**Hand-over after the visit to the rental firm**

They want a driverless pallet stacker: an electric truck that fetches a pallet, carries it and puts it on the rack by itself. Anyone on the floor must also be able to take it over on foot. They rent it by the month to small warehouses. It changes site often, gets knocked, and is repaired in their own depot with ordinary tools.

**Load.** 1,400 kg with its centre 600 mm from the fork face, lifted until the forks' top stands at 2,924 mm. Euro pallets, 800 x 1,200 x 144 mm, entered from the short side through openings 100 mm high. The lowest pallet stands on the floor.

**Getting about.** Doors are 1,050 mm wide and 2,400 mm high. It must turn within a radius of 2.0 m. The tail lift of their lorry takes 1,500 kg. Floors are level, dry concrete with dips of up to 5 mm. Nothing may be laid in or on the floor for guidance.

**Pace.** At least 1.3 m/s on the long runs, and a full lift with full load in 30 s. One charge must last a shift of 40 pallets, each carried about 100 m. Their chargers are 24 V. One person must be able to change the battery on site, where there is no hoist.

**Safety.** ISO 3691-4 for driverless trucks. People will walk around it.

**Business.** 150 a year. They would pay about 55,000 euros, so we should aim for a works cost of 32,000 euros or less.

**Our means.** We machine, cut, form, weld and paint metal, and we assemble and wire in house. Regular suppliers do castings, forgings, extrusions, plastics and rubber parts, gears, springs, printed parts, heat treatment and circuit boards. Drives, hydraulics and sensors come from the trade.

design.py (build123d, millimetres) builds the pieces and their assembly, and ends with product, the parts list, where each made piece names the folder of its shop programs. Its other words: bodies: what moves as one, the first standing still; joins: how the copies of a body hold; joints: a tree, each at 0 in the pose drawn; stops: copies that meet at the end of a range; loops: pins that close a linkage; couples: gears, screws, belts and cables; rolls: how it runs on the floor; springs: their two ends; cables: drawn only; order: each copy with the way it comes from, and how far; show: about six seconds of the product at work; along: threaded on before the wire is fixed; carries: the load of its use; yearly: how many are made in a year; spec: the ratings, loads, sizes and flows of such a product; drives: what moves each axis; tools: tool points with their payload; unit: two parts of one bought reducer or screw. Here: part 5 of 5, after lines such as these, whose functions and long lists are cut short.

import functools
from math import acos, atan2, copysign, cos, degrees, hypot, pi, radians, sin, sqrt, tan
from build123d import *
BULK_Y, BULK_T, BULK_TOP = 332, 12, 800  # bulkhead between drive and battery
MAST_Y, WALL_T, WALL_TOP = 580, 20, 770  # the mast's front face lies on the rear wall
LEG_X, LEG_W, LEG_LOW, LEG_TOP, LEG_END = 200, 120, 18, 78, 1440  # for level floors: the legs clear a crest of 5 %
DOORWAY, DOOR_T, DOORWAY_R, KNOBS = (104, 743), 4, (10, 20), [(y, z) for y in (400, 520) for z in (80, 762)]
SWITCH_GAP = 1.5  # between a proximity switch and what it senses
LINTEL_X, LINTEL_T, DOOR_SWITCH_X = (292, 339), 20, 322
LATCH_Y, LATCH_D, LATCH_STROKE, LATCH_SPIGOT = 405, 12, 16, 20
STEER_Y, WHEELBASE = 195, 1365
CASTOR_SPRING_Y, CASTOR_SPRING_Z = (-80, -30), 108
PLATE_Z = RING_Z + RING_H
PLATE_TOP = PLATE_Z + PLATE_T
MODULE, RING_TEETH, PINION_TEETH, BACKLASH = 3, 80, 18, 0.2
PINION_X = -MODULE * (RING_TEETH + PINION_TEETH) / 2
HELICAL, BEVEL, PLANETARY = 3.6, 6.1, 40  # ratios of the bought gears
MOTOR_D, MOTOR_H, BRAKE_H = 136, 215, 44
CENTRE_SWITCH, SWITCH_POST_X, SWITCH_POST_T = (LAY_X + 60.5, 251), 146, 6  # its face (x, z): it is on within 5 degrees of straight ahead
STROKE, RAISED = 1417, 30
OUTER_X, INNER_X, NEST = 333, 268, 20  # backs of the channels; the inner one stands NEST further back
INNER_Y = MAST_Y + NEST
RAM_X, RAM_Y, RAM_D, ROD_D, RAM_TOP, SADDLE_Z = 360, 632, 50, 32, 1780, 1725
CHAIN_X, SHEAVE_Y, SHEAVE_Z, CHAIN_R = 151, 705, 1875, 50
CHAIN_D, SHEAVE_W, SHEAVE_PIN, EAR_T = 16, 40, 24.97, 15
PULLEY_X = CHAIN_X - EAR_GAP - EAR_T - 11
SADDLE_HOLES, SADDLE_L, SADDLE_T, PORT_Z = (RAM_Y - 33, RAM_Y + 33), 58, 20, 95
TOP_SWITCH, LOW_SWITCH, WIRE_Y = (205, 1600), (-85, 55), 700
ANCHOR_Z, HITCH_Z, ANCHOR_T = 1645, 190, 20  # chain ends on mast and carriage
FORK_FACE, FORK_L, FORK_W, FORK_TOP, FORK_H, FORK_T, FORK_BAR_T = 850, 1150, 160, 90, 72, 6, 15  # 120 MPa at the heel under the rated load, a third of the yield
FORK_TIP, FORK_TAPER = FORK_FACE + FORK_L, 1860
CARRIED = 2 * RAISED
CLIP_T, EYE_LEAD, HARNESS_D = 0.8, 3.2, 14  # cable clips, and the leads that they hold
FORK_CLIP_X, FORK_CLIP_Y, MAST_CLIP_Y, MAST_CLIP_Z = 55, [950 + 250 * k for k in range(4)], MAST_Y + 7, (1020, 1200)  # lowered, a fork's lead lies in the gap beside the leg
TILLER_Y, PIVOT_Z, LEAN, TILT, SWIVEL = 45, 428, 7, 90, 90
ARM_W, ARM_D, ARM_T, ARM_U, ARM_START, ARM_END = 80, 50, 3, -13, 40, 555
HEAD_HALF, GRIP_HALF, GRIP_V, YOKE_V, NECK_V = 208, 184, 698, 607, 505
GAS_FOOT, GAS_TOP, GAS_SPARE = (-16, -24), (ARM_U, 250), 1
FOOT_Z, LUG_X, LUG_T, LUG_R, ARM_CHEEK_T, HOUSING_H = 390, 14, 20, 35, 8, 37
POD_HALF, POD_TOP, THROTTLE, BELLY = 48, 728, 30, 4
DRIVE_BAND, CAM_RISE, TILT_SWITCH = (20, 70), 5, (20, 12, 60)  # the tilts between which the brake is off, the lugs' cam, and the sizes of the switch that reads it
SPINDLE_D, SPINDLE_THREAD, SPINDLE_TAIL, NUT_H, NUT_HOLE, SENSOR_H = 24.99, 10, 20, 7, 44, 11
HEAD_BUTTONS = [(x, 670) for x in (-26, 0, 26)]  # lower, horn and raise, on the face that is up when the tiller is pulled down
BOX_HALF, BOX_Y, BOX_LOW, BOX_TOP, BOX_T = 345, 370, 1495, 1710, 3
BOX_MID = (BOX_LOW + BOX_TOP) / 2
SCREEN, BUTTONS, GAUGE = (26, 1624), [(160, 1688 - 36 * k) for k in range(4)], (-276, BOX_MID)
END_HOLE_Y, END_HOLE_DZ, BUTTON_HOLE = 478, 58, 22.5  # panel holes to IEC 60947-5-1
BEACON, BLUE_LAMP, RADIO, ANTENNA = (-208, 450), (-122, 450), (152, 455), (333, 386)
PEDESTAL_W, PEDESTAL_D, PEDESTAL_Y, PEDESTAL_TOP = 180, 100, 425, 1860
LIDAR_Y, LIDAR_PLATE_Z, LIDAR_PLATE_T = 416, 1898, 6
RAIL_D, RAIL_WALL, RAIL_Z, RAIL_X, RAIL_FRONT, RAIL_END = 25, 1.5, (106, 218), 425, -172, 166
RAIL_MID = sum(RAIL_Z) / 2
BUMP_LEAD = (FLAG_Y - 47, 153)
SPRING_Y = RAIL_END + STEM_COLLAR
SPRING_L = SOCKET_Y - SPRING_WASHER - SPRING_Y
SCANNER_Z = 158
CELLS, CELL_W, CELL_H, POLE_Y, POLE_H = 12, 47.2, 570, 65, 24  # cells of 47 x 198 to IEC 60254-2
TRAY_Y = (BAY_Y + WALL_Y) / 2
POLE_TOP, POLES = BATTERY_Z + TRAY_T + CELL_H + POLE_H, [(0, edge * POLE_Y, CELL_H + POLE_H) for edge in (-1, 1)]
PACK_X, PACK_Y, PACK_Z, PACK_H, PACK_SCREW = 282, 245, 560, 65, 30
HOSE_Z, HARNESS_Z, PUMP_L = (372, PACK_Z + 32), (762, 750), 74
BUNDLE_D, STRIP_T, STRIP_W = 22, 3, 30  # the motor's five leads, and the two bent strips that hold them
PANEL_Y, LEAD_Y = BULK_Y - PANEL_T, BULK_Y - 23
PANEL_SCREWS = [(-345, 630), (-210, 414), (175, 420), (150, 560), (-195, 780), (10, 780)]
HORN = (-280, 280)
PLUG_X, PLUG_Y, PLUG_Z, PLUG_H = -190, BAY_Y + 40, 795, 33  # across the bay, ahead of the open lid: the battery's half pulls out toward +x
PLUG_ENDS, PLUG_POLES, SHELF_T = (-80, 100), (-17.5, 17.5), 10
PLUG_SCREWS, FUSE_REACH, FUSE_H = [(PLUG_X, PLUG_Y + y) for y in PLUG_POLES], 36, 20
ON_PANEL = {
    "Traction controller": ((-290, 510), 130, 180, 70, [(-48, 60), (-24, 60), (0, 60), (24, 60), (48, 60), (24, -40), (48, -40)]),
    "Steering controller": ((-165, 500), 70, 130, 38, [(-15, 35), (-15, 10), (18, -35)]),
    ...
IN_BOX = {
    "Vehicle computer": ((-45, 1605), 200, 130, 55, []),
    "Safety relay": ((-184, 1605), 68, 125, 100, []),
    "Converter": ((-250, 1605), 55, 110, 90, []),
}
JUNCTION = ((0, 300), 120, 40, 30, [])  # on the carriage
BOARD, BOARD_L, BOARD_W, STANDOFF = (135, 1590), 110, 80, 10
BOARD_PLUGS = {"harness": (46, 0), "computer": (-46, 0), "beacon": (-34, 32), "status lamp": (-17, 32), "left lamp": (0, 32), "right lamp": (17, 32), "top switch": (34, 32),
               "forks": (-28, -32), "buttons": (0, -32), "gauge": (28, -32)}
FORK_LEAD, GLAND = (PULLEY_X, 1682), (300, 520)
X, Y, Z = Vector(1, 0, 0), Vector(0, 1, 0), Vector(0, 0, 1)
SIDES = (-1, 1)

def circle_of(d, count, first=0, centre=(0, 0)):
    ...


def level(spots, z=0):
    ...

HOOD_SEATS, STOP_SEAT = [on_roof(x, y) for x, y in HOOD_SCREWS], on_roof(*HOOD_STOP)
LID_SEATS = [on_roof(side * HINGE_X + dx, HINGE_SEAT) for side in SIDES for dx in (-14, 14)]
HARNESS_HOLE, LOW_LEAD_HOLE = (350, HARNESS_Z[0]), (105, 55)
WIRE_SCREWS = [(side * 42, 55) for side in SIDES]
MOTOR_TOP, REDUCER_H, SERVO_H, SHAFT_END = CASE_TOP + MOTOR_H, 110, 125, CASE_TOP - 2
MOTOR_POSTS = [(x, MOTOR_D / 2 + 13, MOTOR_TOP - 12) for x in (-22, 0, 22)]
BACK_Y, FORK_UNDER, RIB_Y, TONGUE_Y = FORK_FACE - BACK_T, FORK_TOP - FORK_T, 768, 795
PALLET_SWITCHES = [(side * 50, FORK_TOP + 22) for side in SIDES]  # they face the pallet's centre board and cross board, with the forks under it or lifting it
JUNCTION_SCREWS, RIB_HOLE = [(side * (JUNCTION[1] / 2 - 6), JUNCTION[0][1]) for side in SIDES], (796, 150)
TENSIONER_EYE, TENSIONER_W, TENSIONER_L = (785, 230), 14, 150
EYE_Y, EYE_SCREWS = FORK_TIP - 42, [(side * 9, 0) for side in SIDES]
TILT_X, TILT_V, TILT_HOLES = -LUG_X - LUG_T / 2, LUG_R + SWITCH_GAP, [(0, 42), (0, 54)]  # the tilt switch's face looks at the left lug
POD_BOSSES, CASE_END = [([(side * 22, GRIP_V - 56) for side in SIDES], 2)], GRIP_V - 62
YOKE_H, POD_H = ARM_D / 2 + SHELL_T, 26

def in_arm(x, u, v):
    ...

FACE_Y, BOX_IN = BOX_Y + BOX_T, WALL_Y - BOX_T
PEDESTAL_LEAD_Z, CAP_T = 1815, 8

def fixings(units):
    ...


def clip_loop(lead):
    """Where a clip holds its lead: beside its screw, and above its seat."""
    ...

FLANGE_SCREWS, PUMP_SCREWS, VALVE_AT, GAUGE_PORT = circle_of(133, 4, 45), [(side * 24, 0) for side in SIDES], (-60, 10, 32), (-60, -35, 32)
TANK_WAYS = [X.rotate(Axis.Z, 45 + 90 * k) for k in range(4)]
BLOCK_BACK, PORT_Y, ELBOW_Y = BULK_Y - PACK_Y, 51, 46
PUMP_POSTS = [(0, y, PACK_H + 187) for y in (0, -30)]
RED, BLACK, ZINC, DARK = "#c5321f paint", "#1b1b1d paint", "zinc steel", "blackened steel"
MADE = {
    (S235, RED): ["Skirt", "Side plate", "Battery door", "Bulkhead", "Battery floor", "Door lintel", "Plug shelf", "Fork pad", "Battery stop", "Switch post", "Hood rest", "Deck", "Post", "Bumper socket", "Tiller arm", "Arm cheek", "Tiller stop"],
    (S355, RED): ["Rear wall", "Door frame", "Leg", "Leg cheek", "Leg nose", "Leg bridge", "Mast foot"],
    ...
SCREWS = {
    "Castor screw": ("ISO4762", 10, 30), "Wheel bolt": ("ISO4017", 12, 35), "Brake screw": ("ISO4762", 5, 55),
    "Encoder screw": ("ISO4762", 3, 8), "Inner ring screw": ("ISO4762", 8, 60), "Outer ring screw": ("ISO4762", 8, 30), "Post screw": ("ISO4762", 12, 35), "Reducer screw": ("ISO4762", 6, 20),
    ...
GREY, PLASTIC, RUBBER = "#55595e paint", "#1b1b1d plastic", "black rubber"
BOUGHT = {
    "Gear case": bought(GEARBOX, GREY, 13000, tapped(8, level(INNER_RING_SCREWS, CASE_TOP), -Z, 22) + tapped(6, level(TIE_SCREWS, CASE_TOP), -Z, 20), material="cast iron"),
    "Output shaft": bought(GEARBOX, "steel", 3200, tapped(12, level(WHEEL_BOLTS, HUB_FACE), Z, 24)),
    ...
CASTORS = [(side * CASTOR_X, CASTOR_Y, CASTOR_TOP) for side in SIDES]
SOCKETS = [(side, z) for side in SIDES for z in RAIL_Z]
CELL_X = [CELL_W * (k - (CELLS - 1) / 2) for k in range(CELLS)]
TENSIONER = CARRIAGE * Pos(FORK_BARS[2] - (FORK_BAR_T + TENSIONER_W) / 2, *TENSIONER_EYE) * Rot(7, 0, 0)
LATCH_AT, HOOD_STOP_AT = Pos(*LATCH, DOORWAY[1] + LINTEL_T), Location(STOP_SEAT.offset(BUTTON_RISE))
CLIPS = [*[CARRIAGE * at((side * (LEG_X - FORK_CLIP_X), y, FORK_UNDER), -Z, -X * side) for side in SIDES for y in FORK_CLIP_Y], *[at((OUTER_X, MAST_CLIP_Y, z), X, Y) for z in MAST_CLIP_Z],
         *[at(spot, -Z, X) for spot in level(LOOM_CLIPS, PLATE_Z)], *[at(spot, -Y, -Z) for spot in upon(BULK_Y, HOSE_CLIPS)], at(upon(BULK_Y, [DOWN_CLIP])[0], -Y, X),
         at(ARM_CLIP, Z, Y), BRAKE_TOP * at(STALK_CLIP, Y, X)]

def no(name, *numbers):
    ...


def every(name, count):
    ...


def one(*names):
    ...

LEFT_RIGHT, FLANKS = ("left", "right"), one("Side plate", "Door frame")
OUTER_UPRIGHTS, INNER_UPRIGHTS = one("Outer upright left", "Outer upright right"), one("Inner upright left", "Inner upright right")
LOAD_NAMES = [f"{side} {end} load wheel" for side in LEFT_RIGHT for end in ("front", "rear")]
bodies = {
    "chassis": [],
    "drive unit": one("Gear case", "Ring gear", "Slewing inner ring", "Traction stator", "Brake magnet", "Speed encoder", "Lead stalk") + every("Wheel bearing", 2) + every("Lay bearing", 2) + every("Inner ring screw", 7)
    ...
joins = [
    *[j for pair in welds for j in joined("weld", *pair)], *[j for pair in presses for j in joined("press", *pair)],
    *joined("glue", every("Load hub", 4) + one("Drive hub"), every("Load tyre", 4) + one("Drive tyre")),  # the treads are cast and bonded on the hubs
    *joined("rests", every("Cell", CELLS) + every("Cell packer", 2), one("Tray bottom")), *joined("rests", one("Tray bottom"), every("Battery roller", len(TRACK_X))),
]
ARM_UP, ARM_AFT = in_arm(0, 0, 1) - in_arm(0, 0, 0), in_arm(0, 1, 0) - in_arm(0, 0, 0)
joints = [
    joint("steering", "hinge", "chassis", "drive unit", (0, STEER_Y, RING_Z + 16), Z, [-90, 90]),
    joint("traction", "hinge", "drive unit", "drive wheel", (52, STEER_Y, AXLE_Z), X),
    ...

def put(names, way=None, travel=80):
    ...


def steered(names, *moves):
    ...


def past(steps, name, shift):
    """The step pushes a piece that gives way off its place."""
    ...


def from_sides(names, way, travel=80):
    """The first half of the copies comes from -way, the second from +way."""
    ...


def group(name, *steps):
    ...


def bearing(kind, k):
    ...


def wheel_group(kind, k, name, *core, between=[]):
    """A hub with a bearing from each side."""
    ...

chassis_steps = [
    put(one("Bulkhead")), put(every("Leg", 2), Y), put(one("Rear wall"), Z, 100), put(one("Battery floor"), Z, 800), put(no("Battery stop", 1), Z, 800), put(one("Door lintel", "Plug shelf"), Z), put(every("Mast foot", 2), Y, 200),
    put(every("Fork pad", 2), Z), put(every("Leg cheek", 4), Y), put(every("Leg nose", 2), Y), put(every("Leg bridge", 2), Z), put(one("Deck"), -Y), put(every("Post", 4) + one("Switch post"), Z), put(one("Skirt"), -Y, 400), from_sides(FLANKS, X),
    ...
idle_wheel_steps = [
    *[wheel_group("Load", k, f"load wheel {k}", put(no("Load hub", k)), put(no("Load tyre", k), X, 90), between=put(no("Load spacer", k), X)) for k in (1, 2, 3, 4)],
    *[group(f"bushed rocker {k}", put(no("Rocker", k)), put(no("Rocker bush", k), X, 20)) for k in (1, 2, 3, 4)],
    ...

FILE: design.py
mast_steps = [
    group("outer mast", put(one("Top tie")), put(OUTER_UPRIGHTS, Y), put(one("Mid tie"), -Y), put(every("Mast head", 2), Z), from_sides(every("Mast lug", 2), X), put(every("Anchor bracket", 2), Y, 150),
          from_sides(no("Roller stub", 1, 2), -X), from_sides(no("Mast roller", 1, 2), -X)),
    group("inner mast", put(one("Inner tie")), from_sides(INNER_UPRIGHTS, X), from_sides(every("Mast rail", 2), X), from_sides(every("Low stub", 2), X), from_sides(no("Mast roller", 3, 4), X)),
    group("mast", put(["@outer mast"]), put(["@inner mast"], -Z, 1950)),
    put(["@mast"], Z, 900), put(every("Mast bolt", 8), -Y, 60), put(every("Heel shim", 2), Y), put(every("Heel screw", 2), -Z, 60),
    put(one("Lower guard"), Z, 200), put(no("Guard washer", *range(9, 15)), Y), put(no("Guard screw", *range(9, 15)), Y),
    put(one("Fork lead gland"), Y, 30), put(one("Draw-wire encoder"), Y, 150), put(every("Wire screw", 2), Y, 30), put(no("Proximity switch", 3), Y, 80), put(no("Switch nut", 3), Y, 30),
    put(no("Ram barrel", 1) + no("Ram rod", 1), Z, 1900), put(no("Ram barrel", 2) + no("Ram rod", 2), Z, 1900), put(every("Ram washer", 2), -Z, 20), put(every("Ram screw", 2), -Z, 55),
    from_sides(every("Ram saddle", 2), X), from_sides(every("Saddle screw", 4), X), put(every("Harness clip", 2), -Y, 40), put(no("Clip screw", 9, 10), X),
    put(no("Anchor nut", 1, 3), Z, 30), put(no("Chain anchor", 1, 2), Z, 100), put(no("Anchor nut", 2, 4), -Z, 50),
    group("carriage", put(one("Back plate")), put(every("Roller plate", 2), -Y), put(every("Fork bar", 4), -Y, 1200), put(every("Chain hitch", 2), -Y, 250), put(one("Wire tab"), -Y), put(every("Fork deck", 2), Y),
          put(every("Fork nose", 2), -Z), from_sides(no("Roller stub", 3, 4, 5, 6), X), from_sides(no("Mast roller", 5, 6, 7, 8), X), put(no("Anchor nut", 5, 7), Z, 30), put(no("Chain anchor", 3, 4), Z, 100),
          put(no("Anchor nut", 6, 8), -Z, 50), put(every("Photocell", 2), -Z), put(every("Photocell screw", 4), -Z), put(every("Pallet sensor", 2), -Y), put(no("Switch nut", 6, 7), -Y, 35),
          put(every("Fork clip", 8), -Z), put(every("Clip screw", 8), -Z), put(one("Fork junction"), -Y), put(every("Junction screw", 2), -Y),
          put(one("Lead tensioner"), -Y), put(one("Tensioner screw"), -X, 35)),
    put(["@carriage"], Z, 1900),
    *[wheel_group("Sheave", k, f"sheave {k}", put(no("Sheave", k)), between=put(no("Sheave spacer", k), X)) for k in (1, 2)],
    group("top bar", put(one("Top bar")), put(every("Sheave ear", 4), -Z), put(["@sheave 1"], -Z, 120), put(["@sheave 2"], -Z, 120), put(every("Sheave washer", 4), -Z), put(every("Sheave shim", 4), -Z),
          from_sides(one("Sheave pin left", "Sheave pin right"), X, 130), put(one("Cable pulley"), -X), from_sides(every("Clip shim", 2), -X),
          put(no("Circlip 25", 1), X), put(no("Circlip 25", 2), -X), put(every("Ear screw", 4), Y)),
    put(["@top bar"], Z, 200), put(every("Bar screw", 8) + every("Rod screw", 2), Z),
]
drive_steps = [
    group("drive wheel", put(one("Drive hub")), put(one("Drive tyre"), X, 100)),
    group("traction motor", put(one("Traction stator", "Traction rotor")), put(one("Input pinion"), -Z)),
    group("drive unit", put(one("Gear case", "Output shaft", "Lay shaft") + every("Wheel bearing", 2) + every("Lay bearing", 2)), put(["@drive wheel"], -X, 150), put(every("Wheel bolt", 5), -X),
          put(one("Ring gear"), Z), put(one("Slewing inner ring", "Slewing outer ring"), Z), put(every("Inner ring screw", 7), Z), put(["@traction motor"], Z, 120), put(every("Motor screw", 3), Z, 250),
          put(one("Brake magnet", "Brake disc"), Z), put(every("Brake screw", 3), Z), put(one("Speed encoder"), Z), put(every("Encoder screw", 2), Z),
          put(one("Lead stalk"), Z), put(every("Stalk screw", 2), Z), put(no("Lead clip", 2), Y), put(no("Clip screw", 17), Y)),
    group("tiller foot", put(one("Tiller spindle")), put(one("Swivel stop"), -Y), put(every("Tiller lug", 2), Z), from_sides(every("Tiller bush", 2), X)),
    group("tiller bearing", put(one("Tiller housing")), put(bearing("Tiller", 1), -Z), put(bearing("Tiller", 2), Z)),
    group("steering gear", put(one("Reducer case", "Reducer carrier", "Reducer sun")), put(one("Servo stator", "Servo rotor", "Steering encoder"), Z), put(every("Servo screw", 4), Z, 170),
          put(one("Pinion key"), X.rotate(Axis.Z, 180 / PINION_TEETH), 40)),
    group("drive plate", put(one("Drive plate")), put(every("Housing dowel", 2), Z), put(["@tiller bearing"], Z), put(every("Housing screw", 4), -Z), put(no("Harness clip", 3, 4), -Z), put(no("Clip screw", 11, 12), -Z)),
    put(one("Scanner", "Scanner window"), -Y), put(every("Scanner screw", 4), Y, 40), put(no("Proximity switch", 5), X, 40), put(no("Switch nut", 5), X, 35),
    put(no("Harness clip", 5, 6, 7), -Y, 30), put(no("Clip screw", 13, 14, 15), -Y, 30),
    group("power pack", put(one("Valve block")), put(one("Gear pump"), -Z), put(every("Pump screw", 2), -Z, 320), put(one("Pump motor"), Z), put(every("Flange screw", 4), Z, 200),
          put(one("Oil tank"), -Z, 340), *[put(no("Tank screw", k), way, 40) for k, way in enumerate(TANK_WAYS, 1)]),
    put(["@power pack"], Z, 700), put(every("Pack screw", 2), Y, 60), put(one("Horn"), -Y, 30),
    group("drive module", put(["@drive unit"]), put(["@drive plate"], Z, 350), put(every("Outer ring screw", 9), Z), put(one("Nose cap"), Z), put(every("Cap screw", 2), Z), put(["@tiller foot"], Z, 100),
          put(one("Spindle nut"), -Z), put(one("Tiller sensor", "Tiller magnet"), -Z), put(every("Sensor screw", 2), -Z), put(["@steering gear"], Z, 100), put(every("Reducer screw", 4), Z, 300),
          put(one("Steering pinion"), -Z), put(one("Pinion washer"), -Z), put(one("Pinion screw"), -Z)),
    put(["@drive module"], Z, 900), put(every("Post screw", 4), Z),
    group("power panel", put(one("Power panel")), put(one(*ON_PANEL), -Y), put(every("Unit screw", len(fixings(ON_PANEL))), -Y, 100), put(every("Hood bracket", 2) + one("Lead arm"), -Y),
          put(every("Bracket screw", 6), -Y), put(every("Hood nut", 2), -HOOD_SEATS[0].z_dir, 12), put(no("Lead clip", 1), Z), put(no("Clip screw", 16), Z)),
    put(["@power panel"], Z, 500), put(every("Panel screw", len(PANEL_SCREWS)), -Y, 400), put(one("Lowering valve", "Pressure sensor"), -X, 30),
    put(one("Battery plug"), Z), put(every("Plug screw", 2), Z),
]

cover_steps = [
    group("hood", put(one("Hood")), put(no("Button gasket", 1), STOP_SEAT.z_dir), put(no("Stop button", 3), STOP_SEAT.z_dir), put(no("Button gasket", 2), -STOP_SEAT.z_dir), put(no("Panel nut", 14), -STOP_SEAT.z_dir)),
    put(no("Rubber washer", 1, 2), Z), put(["@hood"], Z, 700), put(no("Rubber washer", 3, 4), Z), put(every("Hood screw", 2), HOOD_SEATS[0].z_dir),
    group("lid", put(one("Battery lid")), put(no("Rubber washer", 9, 10, 11, 12), Z), *[put(no("Hinge leaf", k) + no("Hinge strap", k), Z) for k in (1, 2)], put(every("Lid screw", 4), LID_SEATS[0].z_dir),
          put(no("Rubber washer", 5, 6, 7, 8), -LID_SEATS[0].z_dir), put(every("Lid nut", 4), -LID_SEATS[0].z_dir)),
    put(["@lid"], Z, 200), put(every("Hinge screw", 4), -Y, 30),
    put(one("Mast guard"), -Y), put(every("Guard washer", 8), -Y), put(every("Guard screw", 8), -Y),
]
tiller_steps = [
    group("pod rear", put(one("Pod rear")), put(every("Head button", 3), ARM_AFT), put(every("Button nut", 3), -ARM_AFT)),
    group("head controls", put(one("Grip bar")), put(one("Throttle case", "Throttle sleeve"), X, 300), from_sides(every("Butterfly", 2), X, 180), from_sides(every("Grip", 2), X, 150), put(one("Pod front"), -ARM_AFT),
          put(one("Belly switch", "Belly plunger"), ARM_AFT), put(one("Head bush"), ARM_AFT), put(["@pod rear"], ARM_AFT), put(every("Pod screw", 2), ARM_AFT), put(one("Belly button"), ARM_UP),
          put(one("Belly pin"), ARM_AFT, 45)),
    group("tiller", put(one("Tiller arm")), put(one("Tiller stop"), ARM_AFT), from_sides(every("Arm cheek", 2), X), put(one("Tilt switch"), -ARM_UP), put(every("Tilt screw", 2), ARM_AFT),
          put(one("Yoke front"), -ARM_AFT), put(["@head controls"], ARM_AFT), put(one("Yoke rear"), ARM_AFT), put(every("Yoke screw", 6), ARM_AFT)),
    put(one("Gas spring tube", "Gas spring rod"), -ARM_AFT), put(one("Gas foot pin"), X, 90),
    past(steered(["@tiller"], ARM_UP * 100, -ARM_AFT * 10.8, ARM_UP * 122, -ARM_AFT * 120), "Gas spring tube", -ARM_AFT * 9),  # the gas spring swings with the arm that slides over it
    put(one("Pivot pin"), -X, 120), put(one("Pivot shim"), X, 20), put(one("Circlip 16"), X, 20),
    # Swivelled aside and leant back 4 degrees, the arm takes the free gas spring's pin without load. Drawn upright again, it is held there by the stop screws
    put(one("Gas top pin"), X, 100), *[steered(no("Stop screw", k), ARM_UP * 170, X * side * 100) for k, side in enumerate(SIDES, 1)],
]
bumper_steps = [
    group("bumper", put(no("Bumper rail", 1)), put(every("Bumper post", 2), Z), put(no("Bumper rail", 2), Z), put(every("Bumper stem", 4), Y), put(every("Bumper spring", 4), Y, 120), put(every("Bumper washer", 4), Y)),
    put(no("Proximity switch", 1, 2), -Y, 30), put(no("Switch nut", 1, 2), -Y, 45),
    put(["@bumper"], -Y, 400), put(every("Bumper cone", 4), Y, 25), put(every("Bumper flag", 2), Y, 25), put(every("Bumper screw", 4), Y, 25),
]
box_steps = [
    *[group(f"box end {k}", put(no("Box end", k)), put(no("Face nut", 2 * k - 1, 2 * k), Y, 220)) for k in (1, 2)],
    group("box", put(one("Box shell")), put(one("Box floor"), -Z), from_sides(["@box end 1", "@box end 2"], X), put(one("Pedestal"), Z), put(one("Pedestal cap"), Z), put(one("Gland"), -Z),
          from_sides(every("Lidar grommet", 2), X), put(one("Fork lead grommet"), -Y, 200), steered(one("Roof grommet"), -Z * 15, -Y * 120), steered(no("Panel nut", 13), Z * 15, -X * 8, -Y * 200),
          put(one(*IN_BOX), -Y, 200), put(every("Box unit screw", len(fixings(IN_BOX))), -Y, 200), put(every("Board spacer", 4), -Y, 200), put(one("Interface board"), -Y, 200), put(every("Board screw", 4), -Y, 200),
          from_sides(no("Stop button", 1, 2), X), from_sides(no("Side lamp", 1, 2), X), put(no("Panel nut", 6, 8), X, 45), put(no("Panel nut", 7, 9), -X, 45),
          put(one("Beacon", "Blue lamp", "Radio", "Antenna"), Z), steered(no("Panel nut", 10, 11, 12), -Z * 25, -Y * 120), steered(one("Antenna nut"), -Z * 15, -X * 40, -Y * 60)),
    put(["@box"], -Y, 300), put(every("Box bolt", 4), -Y, 250), put(no("Proximity switch", 4), -Y, 80), put(no("Switch nut", 4), Y, 30),
    group("box front", put(one("Box face")), put(one("Screen bezel", "Screen glass"), -Y), put(every("Screen screw", 4), Y), put(every("Button", 2) + one("Key switch", "Reset button"), -Y), put(no("Panel nut", 1, 2, 3, 4), Y),
          put(one("Door left", "Door right"), -Y), put(one("Gauge") + every("Lock", 2), -Y), put(no("Panel nut", 5) + every("Lock cam", 2), Y)),
    put(["@box front"], -Y), put(every("Face screw", 4), -Y),
    put(every("Levelling stud", 3), Z), put(no("Levelling nut", 1, 2, 3), Z), put(no("Levelling nut", 4, 5, 6), Z),
    group("lidar", put(one("Lidar plate")), put(one("Lidar foot", "Lidar body", "Lidar head"), Z), put(every("Lidar screw", 4), -Z)),
    put(["@lidar"], Z), put(no("Levelling nut", 7, 8), Z), steered(no("Levelling nut", 9), Z * 9, Y * 50),
]
battery_steps = [
    group("battery", put(one("Tray bottom")), from_sides(every("Tray side", 2), Y), from_sides(every("Tray end", 2), X), put(every("Cell", CELLS)[::2], Z, 650), put(every("Cell", CELLS)[1::2], Z, 650),
          put(every("Cell packer", 2), Z, 650), put(one("Battery fuse"), Z)),
    group("battery door", put(one("Battery door")), put(no("Battery stop", 2, 3), -X)),
    past(put(["@battery"], X, 800), "Latch bolt", Z * LATCH_STROKE), put(["@battery door"], X, 120), put(every("Door knob", 4), X, 30),
]
order = sum(chassis_steps + idle_wheel_steps + mast_steps + drive_steps + cover_steps + tiller_steps + bumper_steps + box_steps + battery_steps, [])


# ================================================================ chains, hoses and wiring
def run(d, finish, *corners, body="chassis"):
    """A cable through corners, each rounded to 3.2 diameters. A string among them names the body that carries those that follow."""
    spots, owners = [], []
    for corner in corners:
        if isinstance(corner, str):
            body = corner
        else:
            spots, owners = spots + [Vector(corner)], owners + [body]
    ways = [(b - a).normalized() for a, b in zip(spots, spots[1:])]
    through = [(owners[0], spots[0], ways[0])]
    for spot, owner, before, after in zip(spots[1:], owners[1:], ways, ways[1:]):
        reach = 3.2 * d * tan(radians(before.get_angle(after)) / 2)
        if (spot - before * reach - through[-1][1]).dot(before) > 1:
            through.append((owner, spot - before * reach, before))
        if reach > 0.5:
            through.append((owner, spot + after * reach, after))
    if (spots[-1] - through[-1][1]).length > 1:
        through.append((owners[-1], spots[-1], ways[-1]))
    return {"d": d, "finish": finish, "through": [[owner, [round(v, 2) for v in spot], [round(v, 4) for v in way]] for owner, spot, way in through]}


def over_sheave(d, finish, x, start, end):
    """From the outer mast up over a sheave of the inner mast, and down to the carriage."""
    arc = [["inner mast", [x, SHEAVE_Y - CHAIN_R * cos(a), SHEAVE_Z + RAISED + CHAIN_R * sin(a)], [0, sin(a), cos(a)]] for a in map(radians, range(0, 181, 45))]
    return {"d": d, "finish": finish, "through": run(d, finish, *start)["through"] + arc + run(d, finish, *end, body="carriage")["through"]}


def post(unit, k):
    """The tip of a terminal on the power panel."""
    (x, z), _, _, depth, terminals = ON_PANEL[unit]
    return Vector(x + terminals[k][0], PANEL_Y - depth - 8, z + terminals[k][1])


def moved(spot, x=None, y=None, z=None):
    return Vector(*[old if new is None else new for old, new in zip(spot, (x, y, z))])


def from_unit(unit, d, dx, z, *corners, y=LEAD_Y):
    """A lead that leaves a unit on the power panel dx from its middle, and runs up or down to z."""
    (x, middle), _, height, *_ = ON_PANEL[unit]
    return run(d, RUBBER, (x + dx, y, middle + (height if z > middle else -height) / 2), (x + dx, y, z), *corners)


def from_strip(d, k, z, *corners, y=LEAD_Y):
    return from_unit("Terminal strip", d, 11 * (k - 5), z, *corners, y=y)


def from_controller(d, k, z, *corners, y=LEAD_Y):
    return from_unit("Chassis controller", d, 12 * (k - 3), z, *corners, y=y)


def held(clip, lead, across=0, up=0):
    """A spot in the loop of a clip."""
    x, z = clip_loop(lead)
    return (clip * Pos(x + across, 0, z + up)).position


def arch(across, up):
    """A lead's place in the motor's bundle, from the clip on the arm to the one on the stalk."""
    first, last = held(CLIPS[15], BUNDLE_D, across, up), held(CLIPS[16], BUNDLE_D, up, across)
    return [first - X * 50, first + X * 10, moved(last, z=first.Z), "drive unit", last - Z * 40]


def loom(across, up):
    """A lead's place in the two clips under the drive plate, from the back to the front."""
    spot = held(CLIPS[10], HARNESS_D, across, up)
    return [moved(spot, y=265), moved(spot, y=62)]


def in_box(d, lane, start, end):
    """Between two things in the box, across the plane y = lane."""
    return run(d, RUBBER, start, moved(start, y=lane), moved(end, y=lane), end)


def from_roof(d, spot, end):
    return run(d, RUBBER, (*spot, BOX_TOP - 20), (*spot, BOX_TOP - 38), moved(end, y=spot[1]), end)


def plug(name):
    return Vector(BOARD[0] + BOARD_PLUGS[name][0], BOX_IN - STANDOFF - 1.6, BOARD[1] + BOARD_PLUGS[name][1])


def socket(unit, dx, dz):
    (x, z), _, _, depth, _ = IN_BOX[unit]
    return Vector(x + dx, BOX_IN - depth, z + dz)


def on_carriage(x, y, z):
    return x, y, z + CARRIED


PLUS, ORANGE = "#b01810 plastic", "#d8641a plastic"
REAR_POLES, OVER_WALL, OVER_CELLS = TRAY_Y + POLE_Y, PLUG_Z + PLUG_H / 2, POLE_TOP + 16
(PLUS_Y, MINUS_Y), (PLUG_LEFT, PLUG_RIGHT) = (y for _, y in PLUG_SCREWS), (PLUG_X + x for x in PLUG_ENDS)
PLUS_X, MINUS_X = PLUG_LEFT - 45, PLUG_LEFT - 68  # where the truck's two leads cross the bulkhead
B_MINUS, B_PLUS, *PHASES, BRAKE_OUT, ENCODER_IN = (post("Traction controller", k) for k in range(7))
PUMP_IN = [Vector(PACK_X, PACK_Y, PACK_Z - 4) + Vector(spot) for spot in PUMP_POSTS]
SERVO_TOP, BRAKE_Z, HOSE_Y = PLATE_TOP + REDUCER_H + SERVO_H, MOTOR_TOP + BRAKE_H, PACK_Y + ELBOW_Y
RISER, LIDAR_SOCKET = (OUTER_X + clip_loop(HARNESS_D)[1], MAST_CLIP_Y + clip_loop(HARNESS_D)[0]), LIDAR_PLATE_Z + LIDAR_PLATE_T + 34
FRONT_ROW, STRIP_TOP = LEAD_Y - 7, ON_PANEL["Terminal strip"][0][1] + ON_PANEL["Terminal strip"][2] / 2
HOOD_STOP_TAIL = [(HOOD_STOP_AT * Pos(0, 0, -z)).position for z in (44, 62)]
KEY_TAIL, RESET_TAIL = (Vector(x, BOX_Y + 34, z) for x, z in (BUTTONS[0], BUTTONS[3]))
JUNCTION_Y, JUNCTION_LOW = BACK_Y - 15, JUNCTION[0][1] - JUNCTION[2] / 2
FORK_WAY, FORK_WAY_Z = LEG_X - FORK_CLIP_X - clip_loop(EYE_LEAD)[0], FORK_UNDER - clip_loop(EYE_LEAD)[1]
LEAD_GRIP = [(TENSIONER * Pos(0, -11, TENSIONER_L + reach)).position for reach in (12, -45)]
WALL_RUN, DOWN_RUN = held(CLIPS[12], HARNESS_D), held(CLIPS[14], HARNESS_D)
TO_RAM = {side: [(side * RAM_X, HOSE_Y, PORT_Z), (side * RAM_X, RAM_Y - RAM_D / 2 - 6, PORT_Z)] for side in SIDES}
TO_BUMPER = {side: [(side * 366, 272, 200), (side * 366, 272, BUMP_LEAD[1]), *[(side * x, BUMP_LEAD[0], z) for x, z in ((366, BUMP_LEAD[1]), (398, BUMP_LEAD[1]), (409, RAIL_MID), (RAIL_X - 5, RAIL_MID))]] for side in SIDES}

# Rails
#   Battery, 24 V 250 Ah: 300 A fuse on the plus pole, 50 mm2 leads, 350 A plug, then the second and the main contactor in series (400 A each). All drives at their rated loads take 253 A:
#     pump fuse 200 A - pump controller 300 A - pump motor, 142 A at full load and 167 at the relief valve
#     traction fuse 150 A - traction controller 250 A - three phases of 16 mm2 to the motor (80 A rated, 243 A for seconds); it reads the speed encoder's first output
#     steering fuse 40 A - steering controller 50 A - servo (21 A rated, 44 A peak); it reads the servo's absolute encoder
#   Key, from the battery side of both contactors: control fuse 10 A - two cores of the main harness - key switch - the key relay's input. With the key off nothing else is live, and 0.1 mA flows
#   Control, 24 V 10 A: control fuse - key relay, which also drops out under 20.4 V - terminal strip. It feeds all below, and all of it returns to battery minus:
#     by the strip: logic and CAN of the three motor controllers, chassis controller, scanner, speed encoder, draw-wire encoder, and the bumper, tilt, door and steering centre switches
#     by the main harness (44 cores, with screened pairs for CAN and the speed encoder): interface board, safety relay and converter
#   Isolated, 24 V 6 A, from the converter: vehicle computer (its CAN port is isolated), and through it the touchscreen, the radio and the lidar (one supply lead, one Ethernet lead)
# Chassis controller, on CAN. In manual mode it commands traction, steering and pump from the tiller; in automatic mode the computer does
#   outputs: lowering valve (current-controlled PWM, 0 to 0.83 A), horn (1.5 A)
#   analogue inputs: throttle, tiller angle sensor (two channels), pressure sensor (it stops the lift after 0.3 s over 157 bar, 110 % of the rated load)
#   switch inputs: the head's raise, lower and horn buttons, lower limit switch. The safety relay tells it of belly switch and tilt switch by CAN
# Interface board, on CAN
#   outputs: beacon, status lamp, two side lamps. inputs: key position, three buttons, upper limit switch
# Safety relay, on its own branch of the main harness; 27 of its 32 inputs are taken
#   inputs in two channels (24): three stop buttons, both bumper switches, the scanner's outputs, steering centre switch, the key's manual and automatic positions, tilt switch, belly switch, door switch
#   further inputs (3): reset button, the mirror contacts of both contactors (a welded one forbids the restart)
#   encoder port: the speed encoder's second output, by its own lead: A, B and their inverses give speed and direction, and a broken wire or a stuck track stops the truck
#   by CANopen Safety: fork height, and the steering angle, which it checks against the centre switch
#   outputs in two channels: coil of the main contactor and coil of the second (0.6 A each), brake coil (1 A, in series with the traction controller's brake output), supply of the lowering valve's output
#   signal outputs: the scanner's field, chosen by speed and steering. The relay holds the truck to 0.25 m/s with the forks raised, forks first, or on a short field, and there the nose to 0.08 m/s sideways
#   with the battery door off, it keeps contactors and brake coil off in both modes
#   in manual mode it mutes the scanner and allows 1 m/s, and feeds the brake coil only while the tilt switch is on its cam. The belly switch reverses the truck: if the encoder doesn't show it braking
#   within 0.1 s, the relay drops contactors and brake. Stop buttons and bumper still act. In automatic mode a tiller that is pulled down stops the truck
cables = [
    # Leaf chains BL544, and the draw wire
    *[over_sheave(CHAIN_D, DARK, x, [(x, SHEAVE_Y - CHAIN_R, ANCHOR_Z + ANCHOR_T + z) for z in (62, 72)], [on_carriage(x, SHEAVE_Y + CHAIN_R, HITCH_Z + ANCHOR_T + z) for z in (72, 62)]) for x in (-CHAIN_X, CHAIN_X)],
    run(1, "steel", (0, WIRE_Y, WIRE_SCREWS[0][1] + 34), "carriage", on_carriage(0, WIRE_Y, HITCH_Z)),
    # Thermoplastic hoses DN6, 210 bar: down through the deck's corners, and under the battery's way
    run(14, RUBBER, *[(x, PACK_Y + PORT_Y, z) for x, z in ((PACK_X - 68, HOSE_Z[1]), (165, HOSE_Z[1]), (165, 445))], moved(WALL_RUN, x=165), moved(WALL_RUN, x=-RAM_X), (-RAM_X, HOSE_Y, 230), *TO_RAM[-1]),
    run(14, RUBBER, (RAM_X, HOSE_Y, HOSE_Z[1] - 10), *TO_RAM[1]),
    # Battery
    *[run(13, RUBBER, *[(x, TRAY_Y - POLE_Y * (-1) ** k, POLE_TOP) for x in CELL_X[k:k + 2]]) for k in range(CELLS - 1)],
    run(13, PLUS, (CELL_X[0], REAR_POLES - FUSE_REACH, POLE_TOP + FUSE_H), (-150, PLUS_Y, OVER_CELLS), *[(x, PLUS_Y, z) for x, z in ((0, OVER_CELLS), (0, OVER_WALL), (PLUG_RIGHT, OVER_WALL))]),
    run(13, RUBBER, (CELL_X[-1], REAR_POLES, POLE_TOP), (CELL_X[-1] - 50, TRAY_Y + 20, OVER_CELLS), *[(x, MINUS_Y, z) for x, z in ((130, OVER_CELLS), (50, OVER_CELLS), (20, OVER_WALL), (PLUG_RIGHT, OVER_WALL))]),
    # Power panel
    run(13, PLUS, (PLUG_LEFT, PLUS_Y, OVER_WALL), (PLUS_X, PLUS_Y, OVER_WALL), (PLUS_X, 214, OVER_WALL), (PLUS_X, 214, 745), post("Second contactor", 0)),
    run(13, PLUS, post("Second contactor", 1), post("Main contactor", 0)),
    *[run(11, PLUS, post("Main contactor", 1), moved(post("Main contactor", 1), x=-112, z=710 + side * 10), post(fuse, 0) - Vector(22, 0, side * 8), post(fuse, 0)) for side, fuse in zip(SIDES, ("Traction fuse", "Pump fuse"))],
    run(11, PLUS, post("Pump fuse", 1), moved(post("Pump controller", 0), x=20), post("Pump controller", 0)),
    run(11, PLUS, post("Traction fuse", 1), (-12, 272, 625), (-250, 272, 625), moved(B_PLUS, z=625), B_PLUS),
    run(13, RUBBER, (PLUG_LEFT, MINUS_Y, OVER_WALL), (MINUS_X, MINUS_Y, OVER_WALL), (MINUS_X, 214, OVER_WALL), (MINUS_X, 228, 700), moved(B_MINUS, z=640), B_MINUS),
    run(11, RUBBER, B_MINUS, moved(B_MINUS, y=215, z=630), (-290, 250, 641), (-170, 245, 637), (20, 232, 675), post("Pump controller", 1)),
    run(11, PLUS, post("Pump controller", 2), moved(post("Pump controller", 2), z=PUMP_IN[0].Z), PUMP_IN[0]),
    run(11, RUBBER, post("Pump controller", 3), moved(PUMP_IN[1], x=195, z=post("Pump controller", 3).Z), moved(PUMP_IN[1], x=195), PUMP_IN[1]),
    run(6, PLUS, post("Traction fuse", 0), (-68, 284, 640), moved(post("Steering fuse", 1), y=284, z=580), post("Steering fuse", 1)),
    run(6, PLUS, post("Steering fuse", 0), (-120, 278, 535), post("Steering controller", 0)),
    run(6, RUBBER, B_MINUS, moved(B_MINUS, z=510), moved(B_MINUS, x=-215, z=510), post("Steering controller", 1)),
    run(4, PLUS, post("Second contactor", 0), moved(post("Control fuse", 0), y=post("Second contactor", 0).Y), post("Control fuse", 0)),
    run(4, PLUS, post("Control fuse", 1), moved(post("Control fuse", 1), x=-225), moved(post("Key relay", 0), x=-225, z=655), post("Key relay", 0)),
    from_unit("Key relay", 4, 20, 590, (10, FRONT_ROW, 590), (10, FRONT_ROW, STRIP_TOP), y=FRONT_ROW),  # to the key and back, and minus
    # To the drive unit: the bundle arches from the arm's clip to the stalk's, and takes the steering's twist in the 320 between them
    *[run(9, ORANGE, start, moved(start, z=590), moved(way[0], x=way[0].X - back, z=690), moved(way[0], x=way[0].X - back), *way[1:], (x, STEER_Y + y, 560), (x, STEER_Y + y, z))
      for start, back, way, (x, y, z) in zip(PHASES, (32, 28, 12), (arch(-4.6, 2.7), arch(4.6, 2.7), arch(0, -5.3)), MOTOR_POSTS[::-1])],
    from_strip(5, 3, 640, (-205, LEAD_Y, 652), (-205, 215, 652), *(way := arch(7.3, -4.3))[:-1], way[-1] + Z * 26, (-32, STEER_Y + 10, 575), (-32, STEER_Y + 18, BRAKE_Z)),
    run(5, RUBBER, ENCODER_IN, moved(ENCODER_IN, y=175), moved((way := arch(-7.3, -4.3))[0], z=690), *way, (-8, STEER_Y - 8, BRAKE_Z + 24)),
    from_strip(5, 8, 606, (60, 296, 606), (-110, 296, 600), (-125, 215, 600), (-222, 200, 660), moved((way := arch(0, 8.4))[0], x=-235, z=720), moved(way[0], x=-235), *way[1:], (10, STEER_Y - 8, BRAKE_Z + 24), y=296),
    run(9, ORANGE, (PINION_X, STEER_Y + 44, SERVO_TOP - 25), (PINION_X, 269, SERVO_TOP - 25), (PINION_X, 269, 490), post("Steering controller", 2)),
    run(5, RUBBER, (PINION_X, STEER_Y + 40, SERVO_TOP + 14), (PINION_X, 298, SERVO_TOP + 14), (PINION_X, 298, 553)),
    # Upper sockets of the terminal strip: steering controller; traction controller with its brake output; key relay; brake and speed encoder (above); both contactors; minus; pump controller;
    # door switch; the hood's stop button; main harness
    from_strip(5, 0, 571, (-165, LEAD_Y, 571), (-165, LEAD_Y, 553)),
    from_strip(7, 1, 582, (-212, LEAD_Y, 582), (-212, 236, 582), moved(ENCODER_IN, x=-212, y=236, z=490), BRAKE_OUT),
    from_strip(4, 2, 596, moved(post("Key relay", 1), x=-100, z=596), post("Key relay", 1)),
    *[from_strip(5, k, z, (-100, 318, z + 30), (x, 318, z + 30), (x, 318, 680), y=318) for k, z, x in ((4, 618, -290), (5, 630, -150))],
    from_strip(4, 6, 570, moved(post("Pump controller", 1), z=600), post("Pump controller", 1)),
    from_strip(5, 7, 652),
    from_strip(4, 9, 574, (197, 320, 574), (197, 320, BULK_TOP + 10), (197, 360, BULK_TOP + 10), *[(DOOR_SWITCH_X + x, TRAY_Y, DOORWAY[1] + z) for x, z in ((-50, 67), (0, 67), (0, 50))], y=320),
    run(5, RUBBER, *HOOD_STOP_TAIL, moved(HOOD_STOP_TAIL[1], x=23, y=FRONT_ROW), (23, FRONT_ROW, STRIP_TOP)),
    from_strip(HARNESS_D, 10, 580, (208, 311, 612), (208, 311, HARNESS_Z[0]), (HARNESS_HOLE[0] + 7, 308, HARNESS_Z[0]), *[(HARNESS_HOLE[0], y, HARNESS_Z[k]) for y, k in ((400, 0), (490, 1), (RISER[1], 1))], (*RISER, 900),
               (*RISER, 1300), (HARNESS_HOLE[0], 540, 1360), (*GLAND, 1415), (*GLAND, 1550), (250, 500, BOARD[1]), moved(plug("harness"), y=500), plug("harness")),
    # Lower sockets: chassis controller, left bumper switch, draw-wire encoder, scanner, steering centre switch, right bumper switch, tiller head
    from_strip(6, 0, 478, (-19, LEAD_Y, 478)),
    from_strip(4, 1, 390, (-215, LEAD_Y, 390), (-215, LEAD_Y, 200), *TO_BUMPER[-1]),
    from_strip(5, 9, 364, DOWN_RUN + Vector(3, 0, 212), *level([(DOWN_RUN.X + 3, DOWN_RUN.Y), (DOWN_RUN.X + 3, MAST_Y + 70), (72, MAST_Y + 70)], LOW_LEAD_HOLE[1]), y=314.5),
    from_strip(6, 2, 356, (212, LEAD_Y, 356), (212, LEAD_Y, 306), *loom(3.3, -1.6), (130, 42, SCANNER_Z + 64), *level([(0, 42), (0, 0)], SCANNER_Z + 64)),
    from_strip(4, 3, 384, (218, 302, 384), (218, 302, CENTRE_SWITCH[1]), (194, 265, CENTRE_SWITCH[1]), *level([(194, STEER_Y), (CENTRE_SWITCH[0] + 50, STEER_Y)], CENTRE_SWITCH[1]), y=297),
    from_strip(4, 4, 390, (225, LEAD_Y, 390), (225, LEAD_Y, 200), (330, 272, 200), *TO_BUMPER[1]),
    from_strip(6, 5, 348, (204, 302, 348), (204, 302, 306), *loom(-3.3, -1.6), (150, 36, 310), (70, TILLER_Y - 6, 288), (0, TILLER_Y, 288), "tiller foot", (0, TILLER_Y, FOOT_Z + 10), in_arm(0, 34, -8), "tiller", in_arm(0, 30, 18),
               in_arm(0, 2, 30), in_arm(0, 2, 70), in_arm(20, 2, 110), in_arm(20, 2, 280), in_arm(0, ARM_U, 430), in_arm(0, ARM_U, CASE_END), y=302),
    # Chassis controller: horn, tiller sensor, lower limit switch, pressure sensor, lowering valve
    from_controller(4, 0, 398, (-225, 302, 398), (-225, 302, 330), (-225, 318, HORN[1]), (HORN[0] + 28, 318, HORN[1]), y=302),
    from_controller(4, 2, 362, (219, 309, 362), (219, 309, 302), *loom(0, 4), (130, TILLER_Y + 7, 298), (16, TILLER_Y + 7, 294), (16, TILLER_Y + 7, PLATE_Z - SENSOR_H), y=302),
    from_controller(4, 3, 400, (DOWN_RUN.X - 8, 314.5, 400), (DOWN_RUN.X - 8, 314.5, 364), DOWN_RUN + Vector(-3, 0, 212),
                    *level([(DOWN_RUN.X - 3, DOWN_RUN.Y), (DOWN_RUN.X - 3, 400), (LOW_SWITCH[0], 490), (LOW_SWITCH[0], INNER_Y - SWITCH_GAP - 50)], LOW_LEAD_HOLE[1]), y=314.5),
    *[from_controller(4, k, z, (x, 302, z), (x, 302, 480), (x, PACK_Y + port[1], 540), (x, PACK_Y + port[1], HOSE_Z[1]), (PACK_X + port[0] - tail, PACK_Y + port[1], HOSE_Z[1]), y=302)
      for k, z, x, port, tail in ((5, 402, 148, GAUGE_PORT, 42), (6, 409, 138, VALVE_AT, 68))],
    # In the tiller head, the leads of belly switch, buttons and tilt switch plug into the throttle's case
    *[run(2, finish, in_arm(side * x, ARM_U, GRIP_V + 18), in_arm(side * x, ARM_U, POD_TOP - 8), body="tiller") for x in (3, 8) for side, finish in zip(SIDES, (RUBBER, PLUS))],
    *[run(2, finish, in_arm(x + side * 3, ARM_U + POD_H - 14, v), in_arm(x + side * 3, ARM_U + 2, v), body="tiller") for x, v in HEAD_BUTTONS for side, finish in zip(SIDES, (RUBBER, PLUS))],
    run(4, RUBBER, in_arm(TILT_X, 3, TILT_V + TILT_SWITCH[2]), in_arm(TILT_X, 3, 280), in_arm(-5, ARM_U, 430), in_arm(-5, ARM_U, CASE_END - 50), in_arm(-3, ARM_U + 4, CASE_END), body="tiller"),
    # In the box
    in_box(6, 478, plug("computer"), socket("Vehicle computer", 80, -15)),
    in_box(4, 452, plug("harness") + Z * 14, KEY_TAIL + X * 7),  # the key's two cores, from the back of the harness's plug
    in_box(4, 445, plug("computer") - Z * 8, socket("Converter", 0, -30)),
    run(10, RUBBER, start := plug("harness") - Z * 14, moved(start, y=505), moved(start, y=505, z=1520),  # the harness's branch, from the back of its plug
        moved(end := socket("Safety relay", 0, -50), x=-120, y=418, z=1520), moved(end, y=422), end),
    in_box(5, 437, KEY_TAIL + Z * 7, socket("Safety relay", 0, 35)), in_box(3, 424, RESET_TAIL - X * 7, socket("Safety relay", 15, -15)),
    in_box(5, 440, socket("Converter", 0, 30), socket("Vehicle computer", -80, 25)),
    in_box(6, 464, (SCREEN[0] - 10, BOX_Y + 36, SCREEN[1] + 36), socket("Vehicle computer", -10, 45)),
    *[in_box(3, 427 + 4 * k, (x, BOX_Y + 34, z), plug("buttons") + X * (2.5 * k - 3.75)) for k, (x, z) in enumerate(BUTTONS)],
    in_box(3, 414, (GAUGE[0], BOX_Y + 28, GAUGE[1]), plug("gauge")),
    in_box(4, 490, (TOP_SWITCH[0], INNER_Y - SWITCH_GAP - 50, TOP_SWITCH[1]), plug("top switch")),
    from_roof(4, BEACON, plug("beacon")), from_roof(4, BLUE_LAMP, plug("status lamp")), from_roof(5, RADIO, socket("Vehicle computer", 80, 35)),
    run(3, RUBBER, (*ANTENNA, BOX_TOP - 10), (*ANTENNA, BOX_TOP - 30), (200, RADIO[1], BOX_TOP - 34), (RADIO[0] + 7, RADIO[1], BOX_TOP - 34), (RADIO[0] + 7, RADIO[1], BOX_TOP - 20)),
    *[run(4, RUBBER, (side * (BOX_HALF - 34), END_HOLE_Y, z := BOX_MID + END_HOLE_DZ), (side * 288, END_HOLE_Y, z), (side * 288, 446, z), moved(plug(name), y=446), plug(name)) for side, name in zip(SIDES, ("left lamp", "right lamp"))],
    *[run(5, RUBBER, (side * (BOX_HALF - 44), END_HOLE_Y, z := BOX_MID - END_HOLE_DZ), (side * 283, END_HOLE_Y, z), (side * 283, 420, z), moved(end, y=420), end)
      for side in SIDES for end in [socket("Safety relay", side * 18, -35)]],
    # The lidar's two leads loop out beside the pedestal
    *[run(6, "#8b8d90 plastic", *[(side * x, LIDAR_Y + 20, z) for x, z in ((62, LIDAR_SOCKET), (76, LIDAR_SOCKET), (98, 1919), *circle_of(104, 20, 81, (120, PEDESTAL_LEAD_Z + 51))[:-11:-1])],
          (side * 70, PEDESTAL_Y + 10, PEDESTAL_LEAD_Z), (side * 4, PEDESTAL_Y, PEDESTAL_LEAD_Z), (side * 4, PEDESTAL_Y, 1685), (side * 4, 525, 1685), (side * 4, 525, 1658)) for side in SIDES],
    # To the forks: gripped by the gland in the top tie, and kept taut by the tensioner, behind which a slack loop takes up what the chains wear
    over_sheave(7, RUBBER, PULLEY_X, [plug("forks"), moved(plug("forks"), y=518), (FORK_LEAD[0], 518, FORK_LEAD[1]), (FORK_LEAD[0], SHEAVE_Y - CHAIN_R, FORK_LEAD[1]), (FORK_LEAD[0], SHEAVE_Y - CHAIN_R, FORK_LEAD[1] + 40)],
               [on_carriage(PULLEY_X, SHEAVE_Y + CHAIN_R, 500), *LEAD_GRIP, *[on_carriage(*spot) for spot in ((100, 752, 262), (50, 760, 262), (45, 770, 372), (30, JUNCTION_Y + 5, 372), (30, JUNCTION_Y + 5, JUNCTION_LOW + JUNCTION[2]))]]),
    *[run(4, RUBBER, *[on_carriage(side * a, b, c) for a, b, c in ((32, JUNCTION_Y, JUNCTION_LOW), (32, JUNCTION_Y, 240), (abs(x), 775, 160), (abs(x), 775, z), (abs(x), FORK_FACE - 50, z))], body="carriage")
      for side, (x, z) in zip(SIDES, PALLET_SWITCHES)],
    *[run(EYE_LEAD, RUBBER, *[on_carriage(side * a, b, c) for a, b, c in ((42, JUNCTION_Y, JUNCTION_LOW), (42, JUNCTION_Y, 250), (100, *RIB_HOLE), (152, *RIB_HOLE), (152, TONGUE_Y - 10, 110),
          (FORK_WAY, TONGUE_Y - 10, FORK_WAY_Z), (FORK_WAY, FORK_TAPER - 10, FORK_WAY_Z), (LEG_X, EYE_Y - 45, FORK_UNDER - 8), (LEG_X, EYE_Y - 20, FORK_UNDER - 8))], body="carriage") for side in SIDES],
]


product = {
    "name": "Laser-guided pallet stacker",
    "yearly": 150,
    "pieces": {
        **{name: {"folder": name.lower().replace(" ", "_"), "material": material, "finish": finish} for (material, finish), names in MADE.items() for name in names},
        **BOUGHT,
        **{name: {"bought": f"{kind} {'' if kind == 'TAPPING' else 'M'}{d}x{length}"} for name, (kind, d, length) in SCREWS.items()},
    },
    "bodies": bodies,
    "joins": joins,
    "joints": joints,
    "stops": [{"joint": "tiller", "at": 0, "between": one("Stop screw", "Tiller lug")}, {"joint": "tiller", "at": TILT, "between": one("Tiller arm", "Tiller lug")},
              *[{"joint": "tiller swivel", "at": side * SWIVEL, "between": one("Swivel stop", "Tiller housing")} for side in SIDES]],
    "loops": [{"between": ["gas rod", "tiller foot"], "at": list(in_arm(0, *GAS_FOOT)), "axis": [1, 0, 0]}],

    "couples": [
        {"follows": "lay shaft", "drive": "traction", "ratio": BEVEL, "between": one("Lay shaft", "Output shaft"), "unit": True},
        {"follows": "traction rotor", "drive": "lay shaft", "ratio": -HELICAL, "between": one("Input pinion", "Lay shaft"), "unit": True},
        {"follows": "steering pinion", "drive": "steering", "ratio": -RING_TEETH / PINION_TEETH, "between": one("Steering pinion", "Ring gear")},
        {"follows": "servo rotor", "drive": "steering pinion", "ratio": PLANETARY, "between": one("Reducer sun", "Reducer carrier"), "unit": True},
        {"follows": "fork lift", "drive": "mast lift", "ratio": 1, "cable": True},  # by the two chains, over the idle sheaves
    ],
    "springs": [*[{"copy": f"Bumper spring-{k + 1}", "from": ["bumper", [side * RAIL_X, SPRING_Y, z]], "to": ["chassis", [side * RAIL_X, SPRING_Y + SPRING_L, z]]} for k, (side, z) in enumerate(SOCKETS)],
                *[{"copy": f"Castor spring-{k + 1}", "from": [f"{side} castor", [x, y + CASTOR_SPRING_Y[0], CASTOR_SPRING_Z]], "to": [f"{side} castor arm", [x, y + CASTOR_SPRING_Y[1], CASTOR_SPRING_Z]]}
                  for k, (side, (x, y, _)) in enumerate(zip(LEFT_RIGHT, CASTORS))]],
    "rolls": {"along": [0, -1, 0], "driven_by": "traction",
              "wheels": [["traction", "Drive tyre-1"], *[[name, f"Load tyre-{k + 1}"] for k, name in enumerate(LOAD_NAMES)], *[[f"{side} castor wheel", f"Castor wheel-{k + 1}"] for k, side in enumerate(LEFT_RIGHT)]]},
    "drives": [
        {"joint": "traction", "by": one("Traction stator", "Traction rotor"), "rated": 115, "peak": 350, "speed": 750, "brake": True},  # 5.6 N m x 22 x 0.94; 1.5 m/s
        {"joint": "steering", "by": one("Servo stator", "Servo rotor"), "rated": 190, "peak": 400, "speed": 60},  # 1.27 N m x 40 x 80/18 x 0.85
        # Both cylinders, bores of 40. The rated load weighs 130 bar, and takes 145 at an efficiency of 0.9 (2.7 kW at the pump's shaft); the pressure sensor stops the lift at 157, and the relief valve opens at 170.
        # The forces are what is left at those two after friction. Shut seat valves are its brake
        {"joint": "mast lift", "by": one("Ram barrel", "Ram rod"), "rated": 35000, "peak": 37700, "speed": 64, "brake": True},
    ],
    "tools": [{"on": "Fork deck-2", "at": [0, FORK_FACE + 600, FORK_TOP + CARRIED], "payload_kg": 1400}],
    "cables": cables,
    "order": order,
    "show": [
        {"move": {"mast lift": -RAISED}, "seconds": 0.6},
        {"move": {"traction": -360}, "seconds": 1.2},
        {"move": {"mast lift": STROKE - RAISED}, "seconds": 2},
        {"move": {"mast lift": 0}, "seconds": 1.5},
        {"move": {"traction": 0}, "seconds": 1.2},
        {"move": {"steering": 90}, "seconds": 0.6},
        {"move": {"steering": 0}, "seconds": 0.6},
    ],
    "carries": [{"on": every("Fork deck", 2), "newtons": 13700}],
    "spec": {
        "grams": 1330000,
        "volts": 24,
        "work": [{"drive": "mast lift", "by": "fluid", "out": "fork lift", "travel": STROKE, "newtons": 27500, "rated": 35000}],  # the chains double the load and the stroke
    },
}
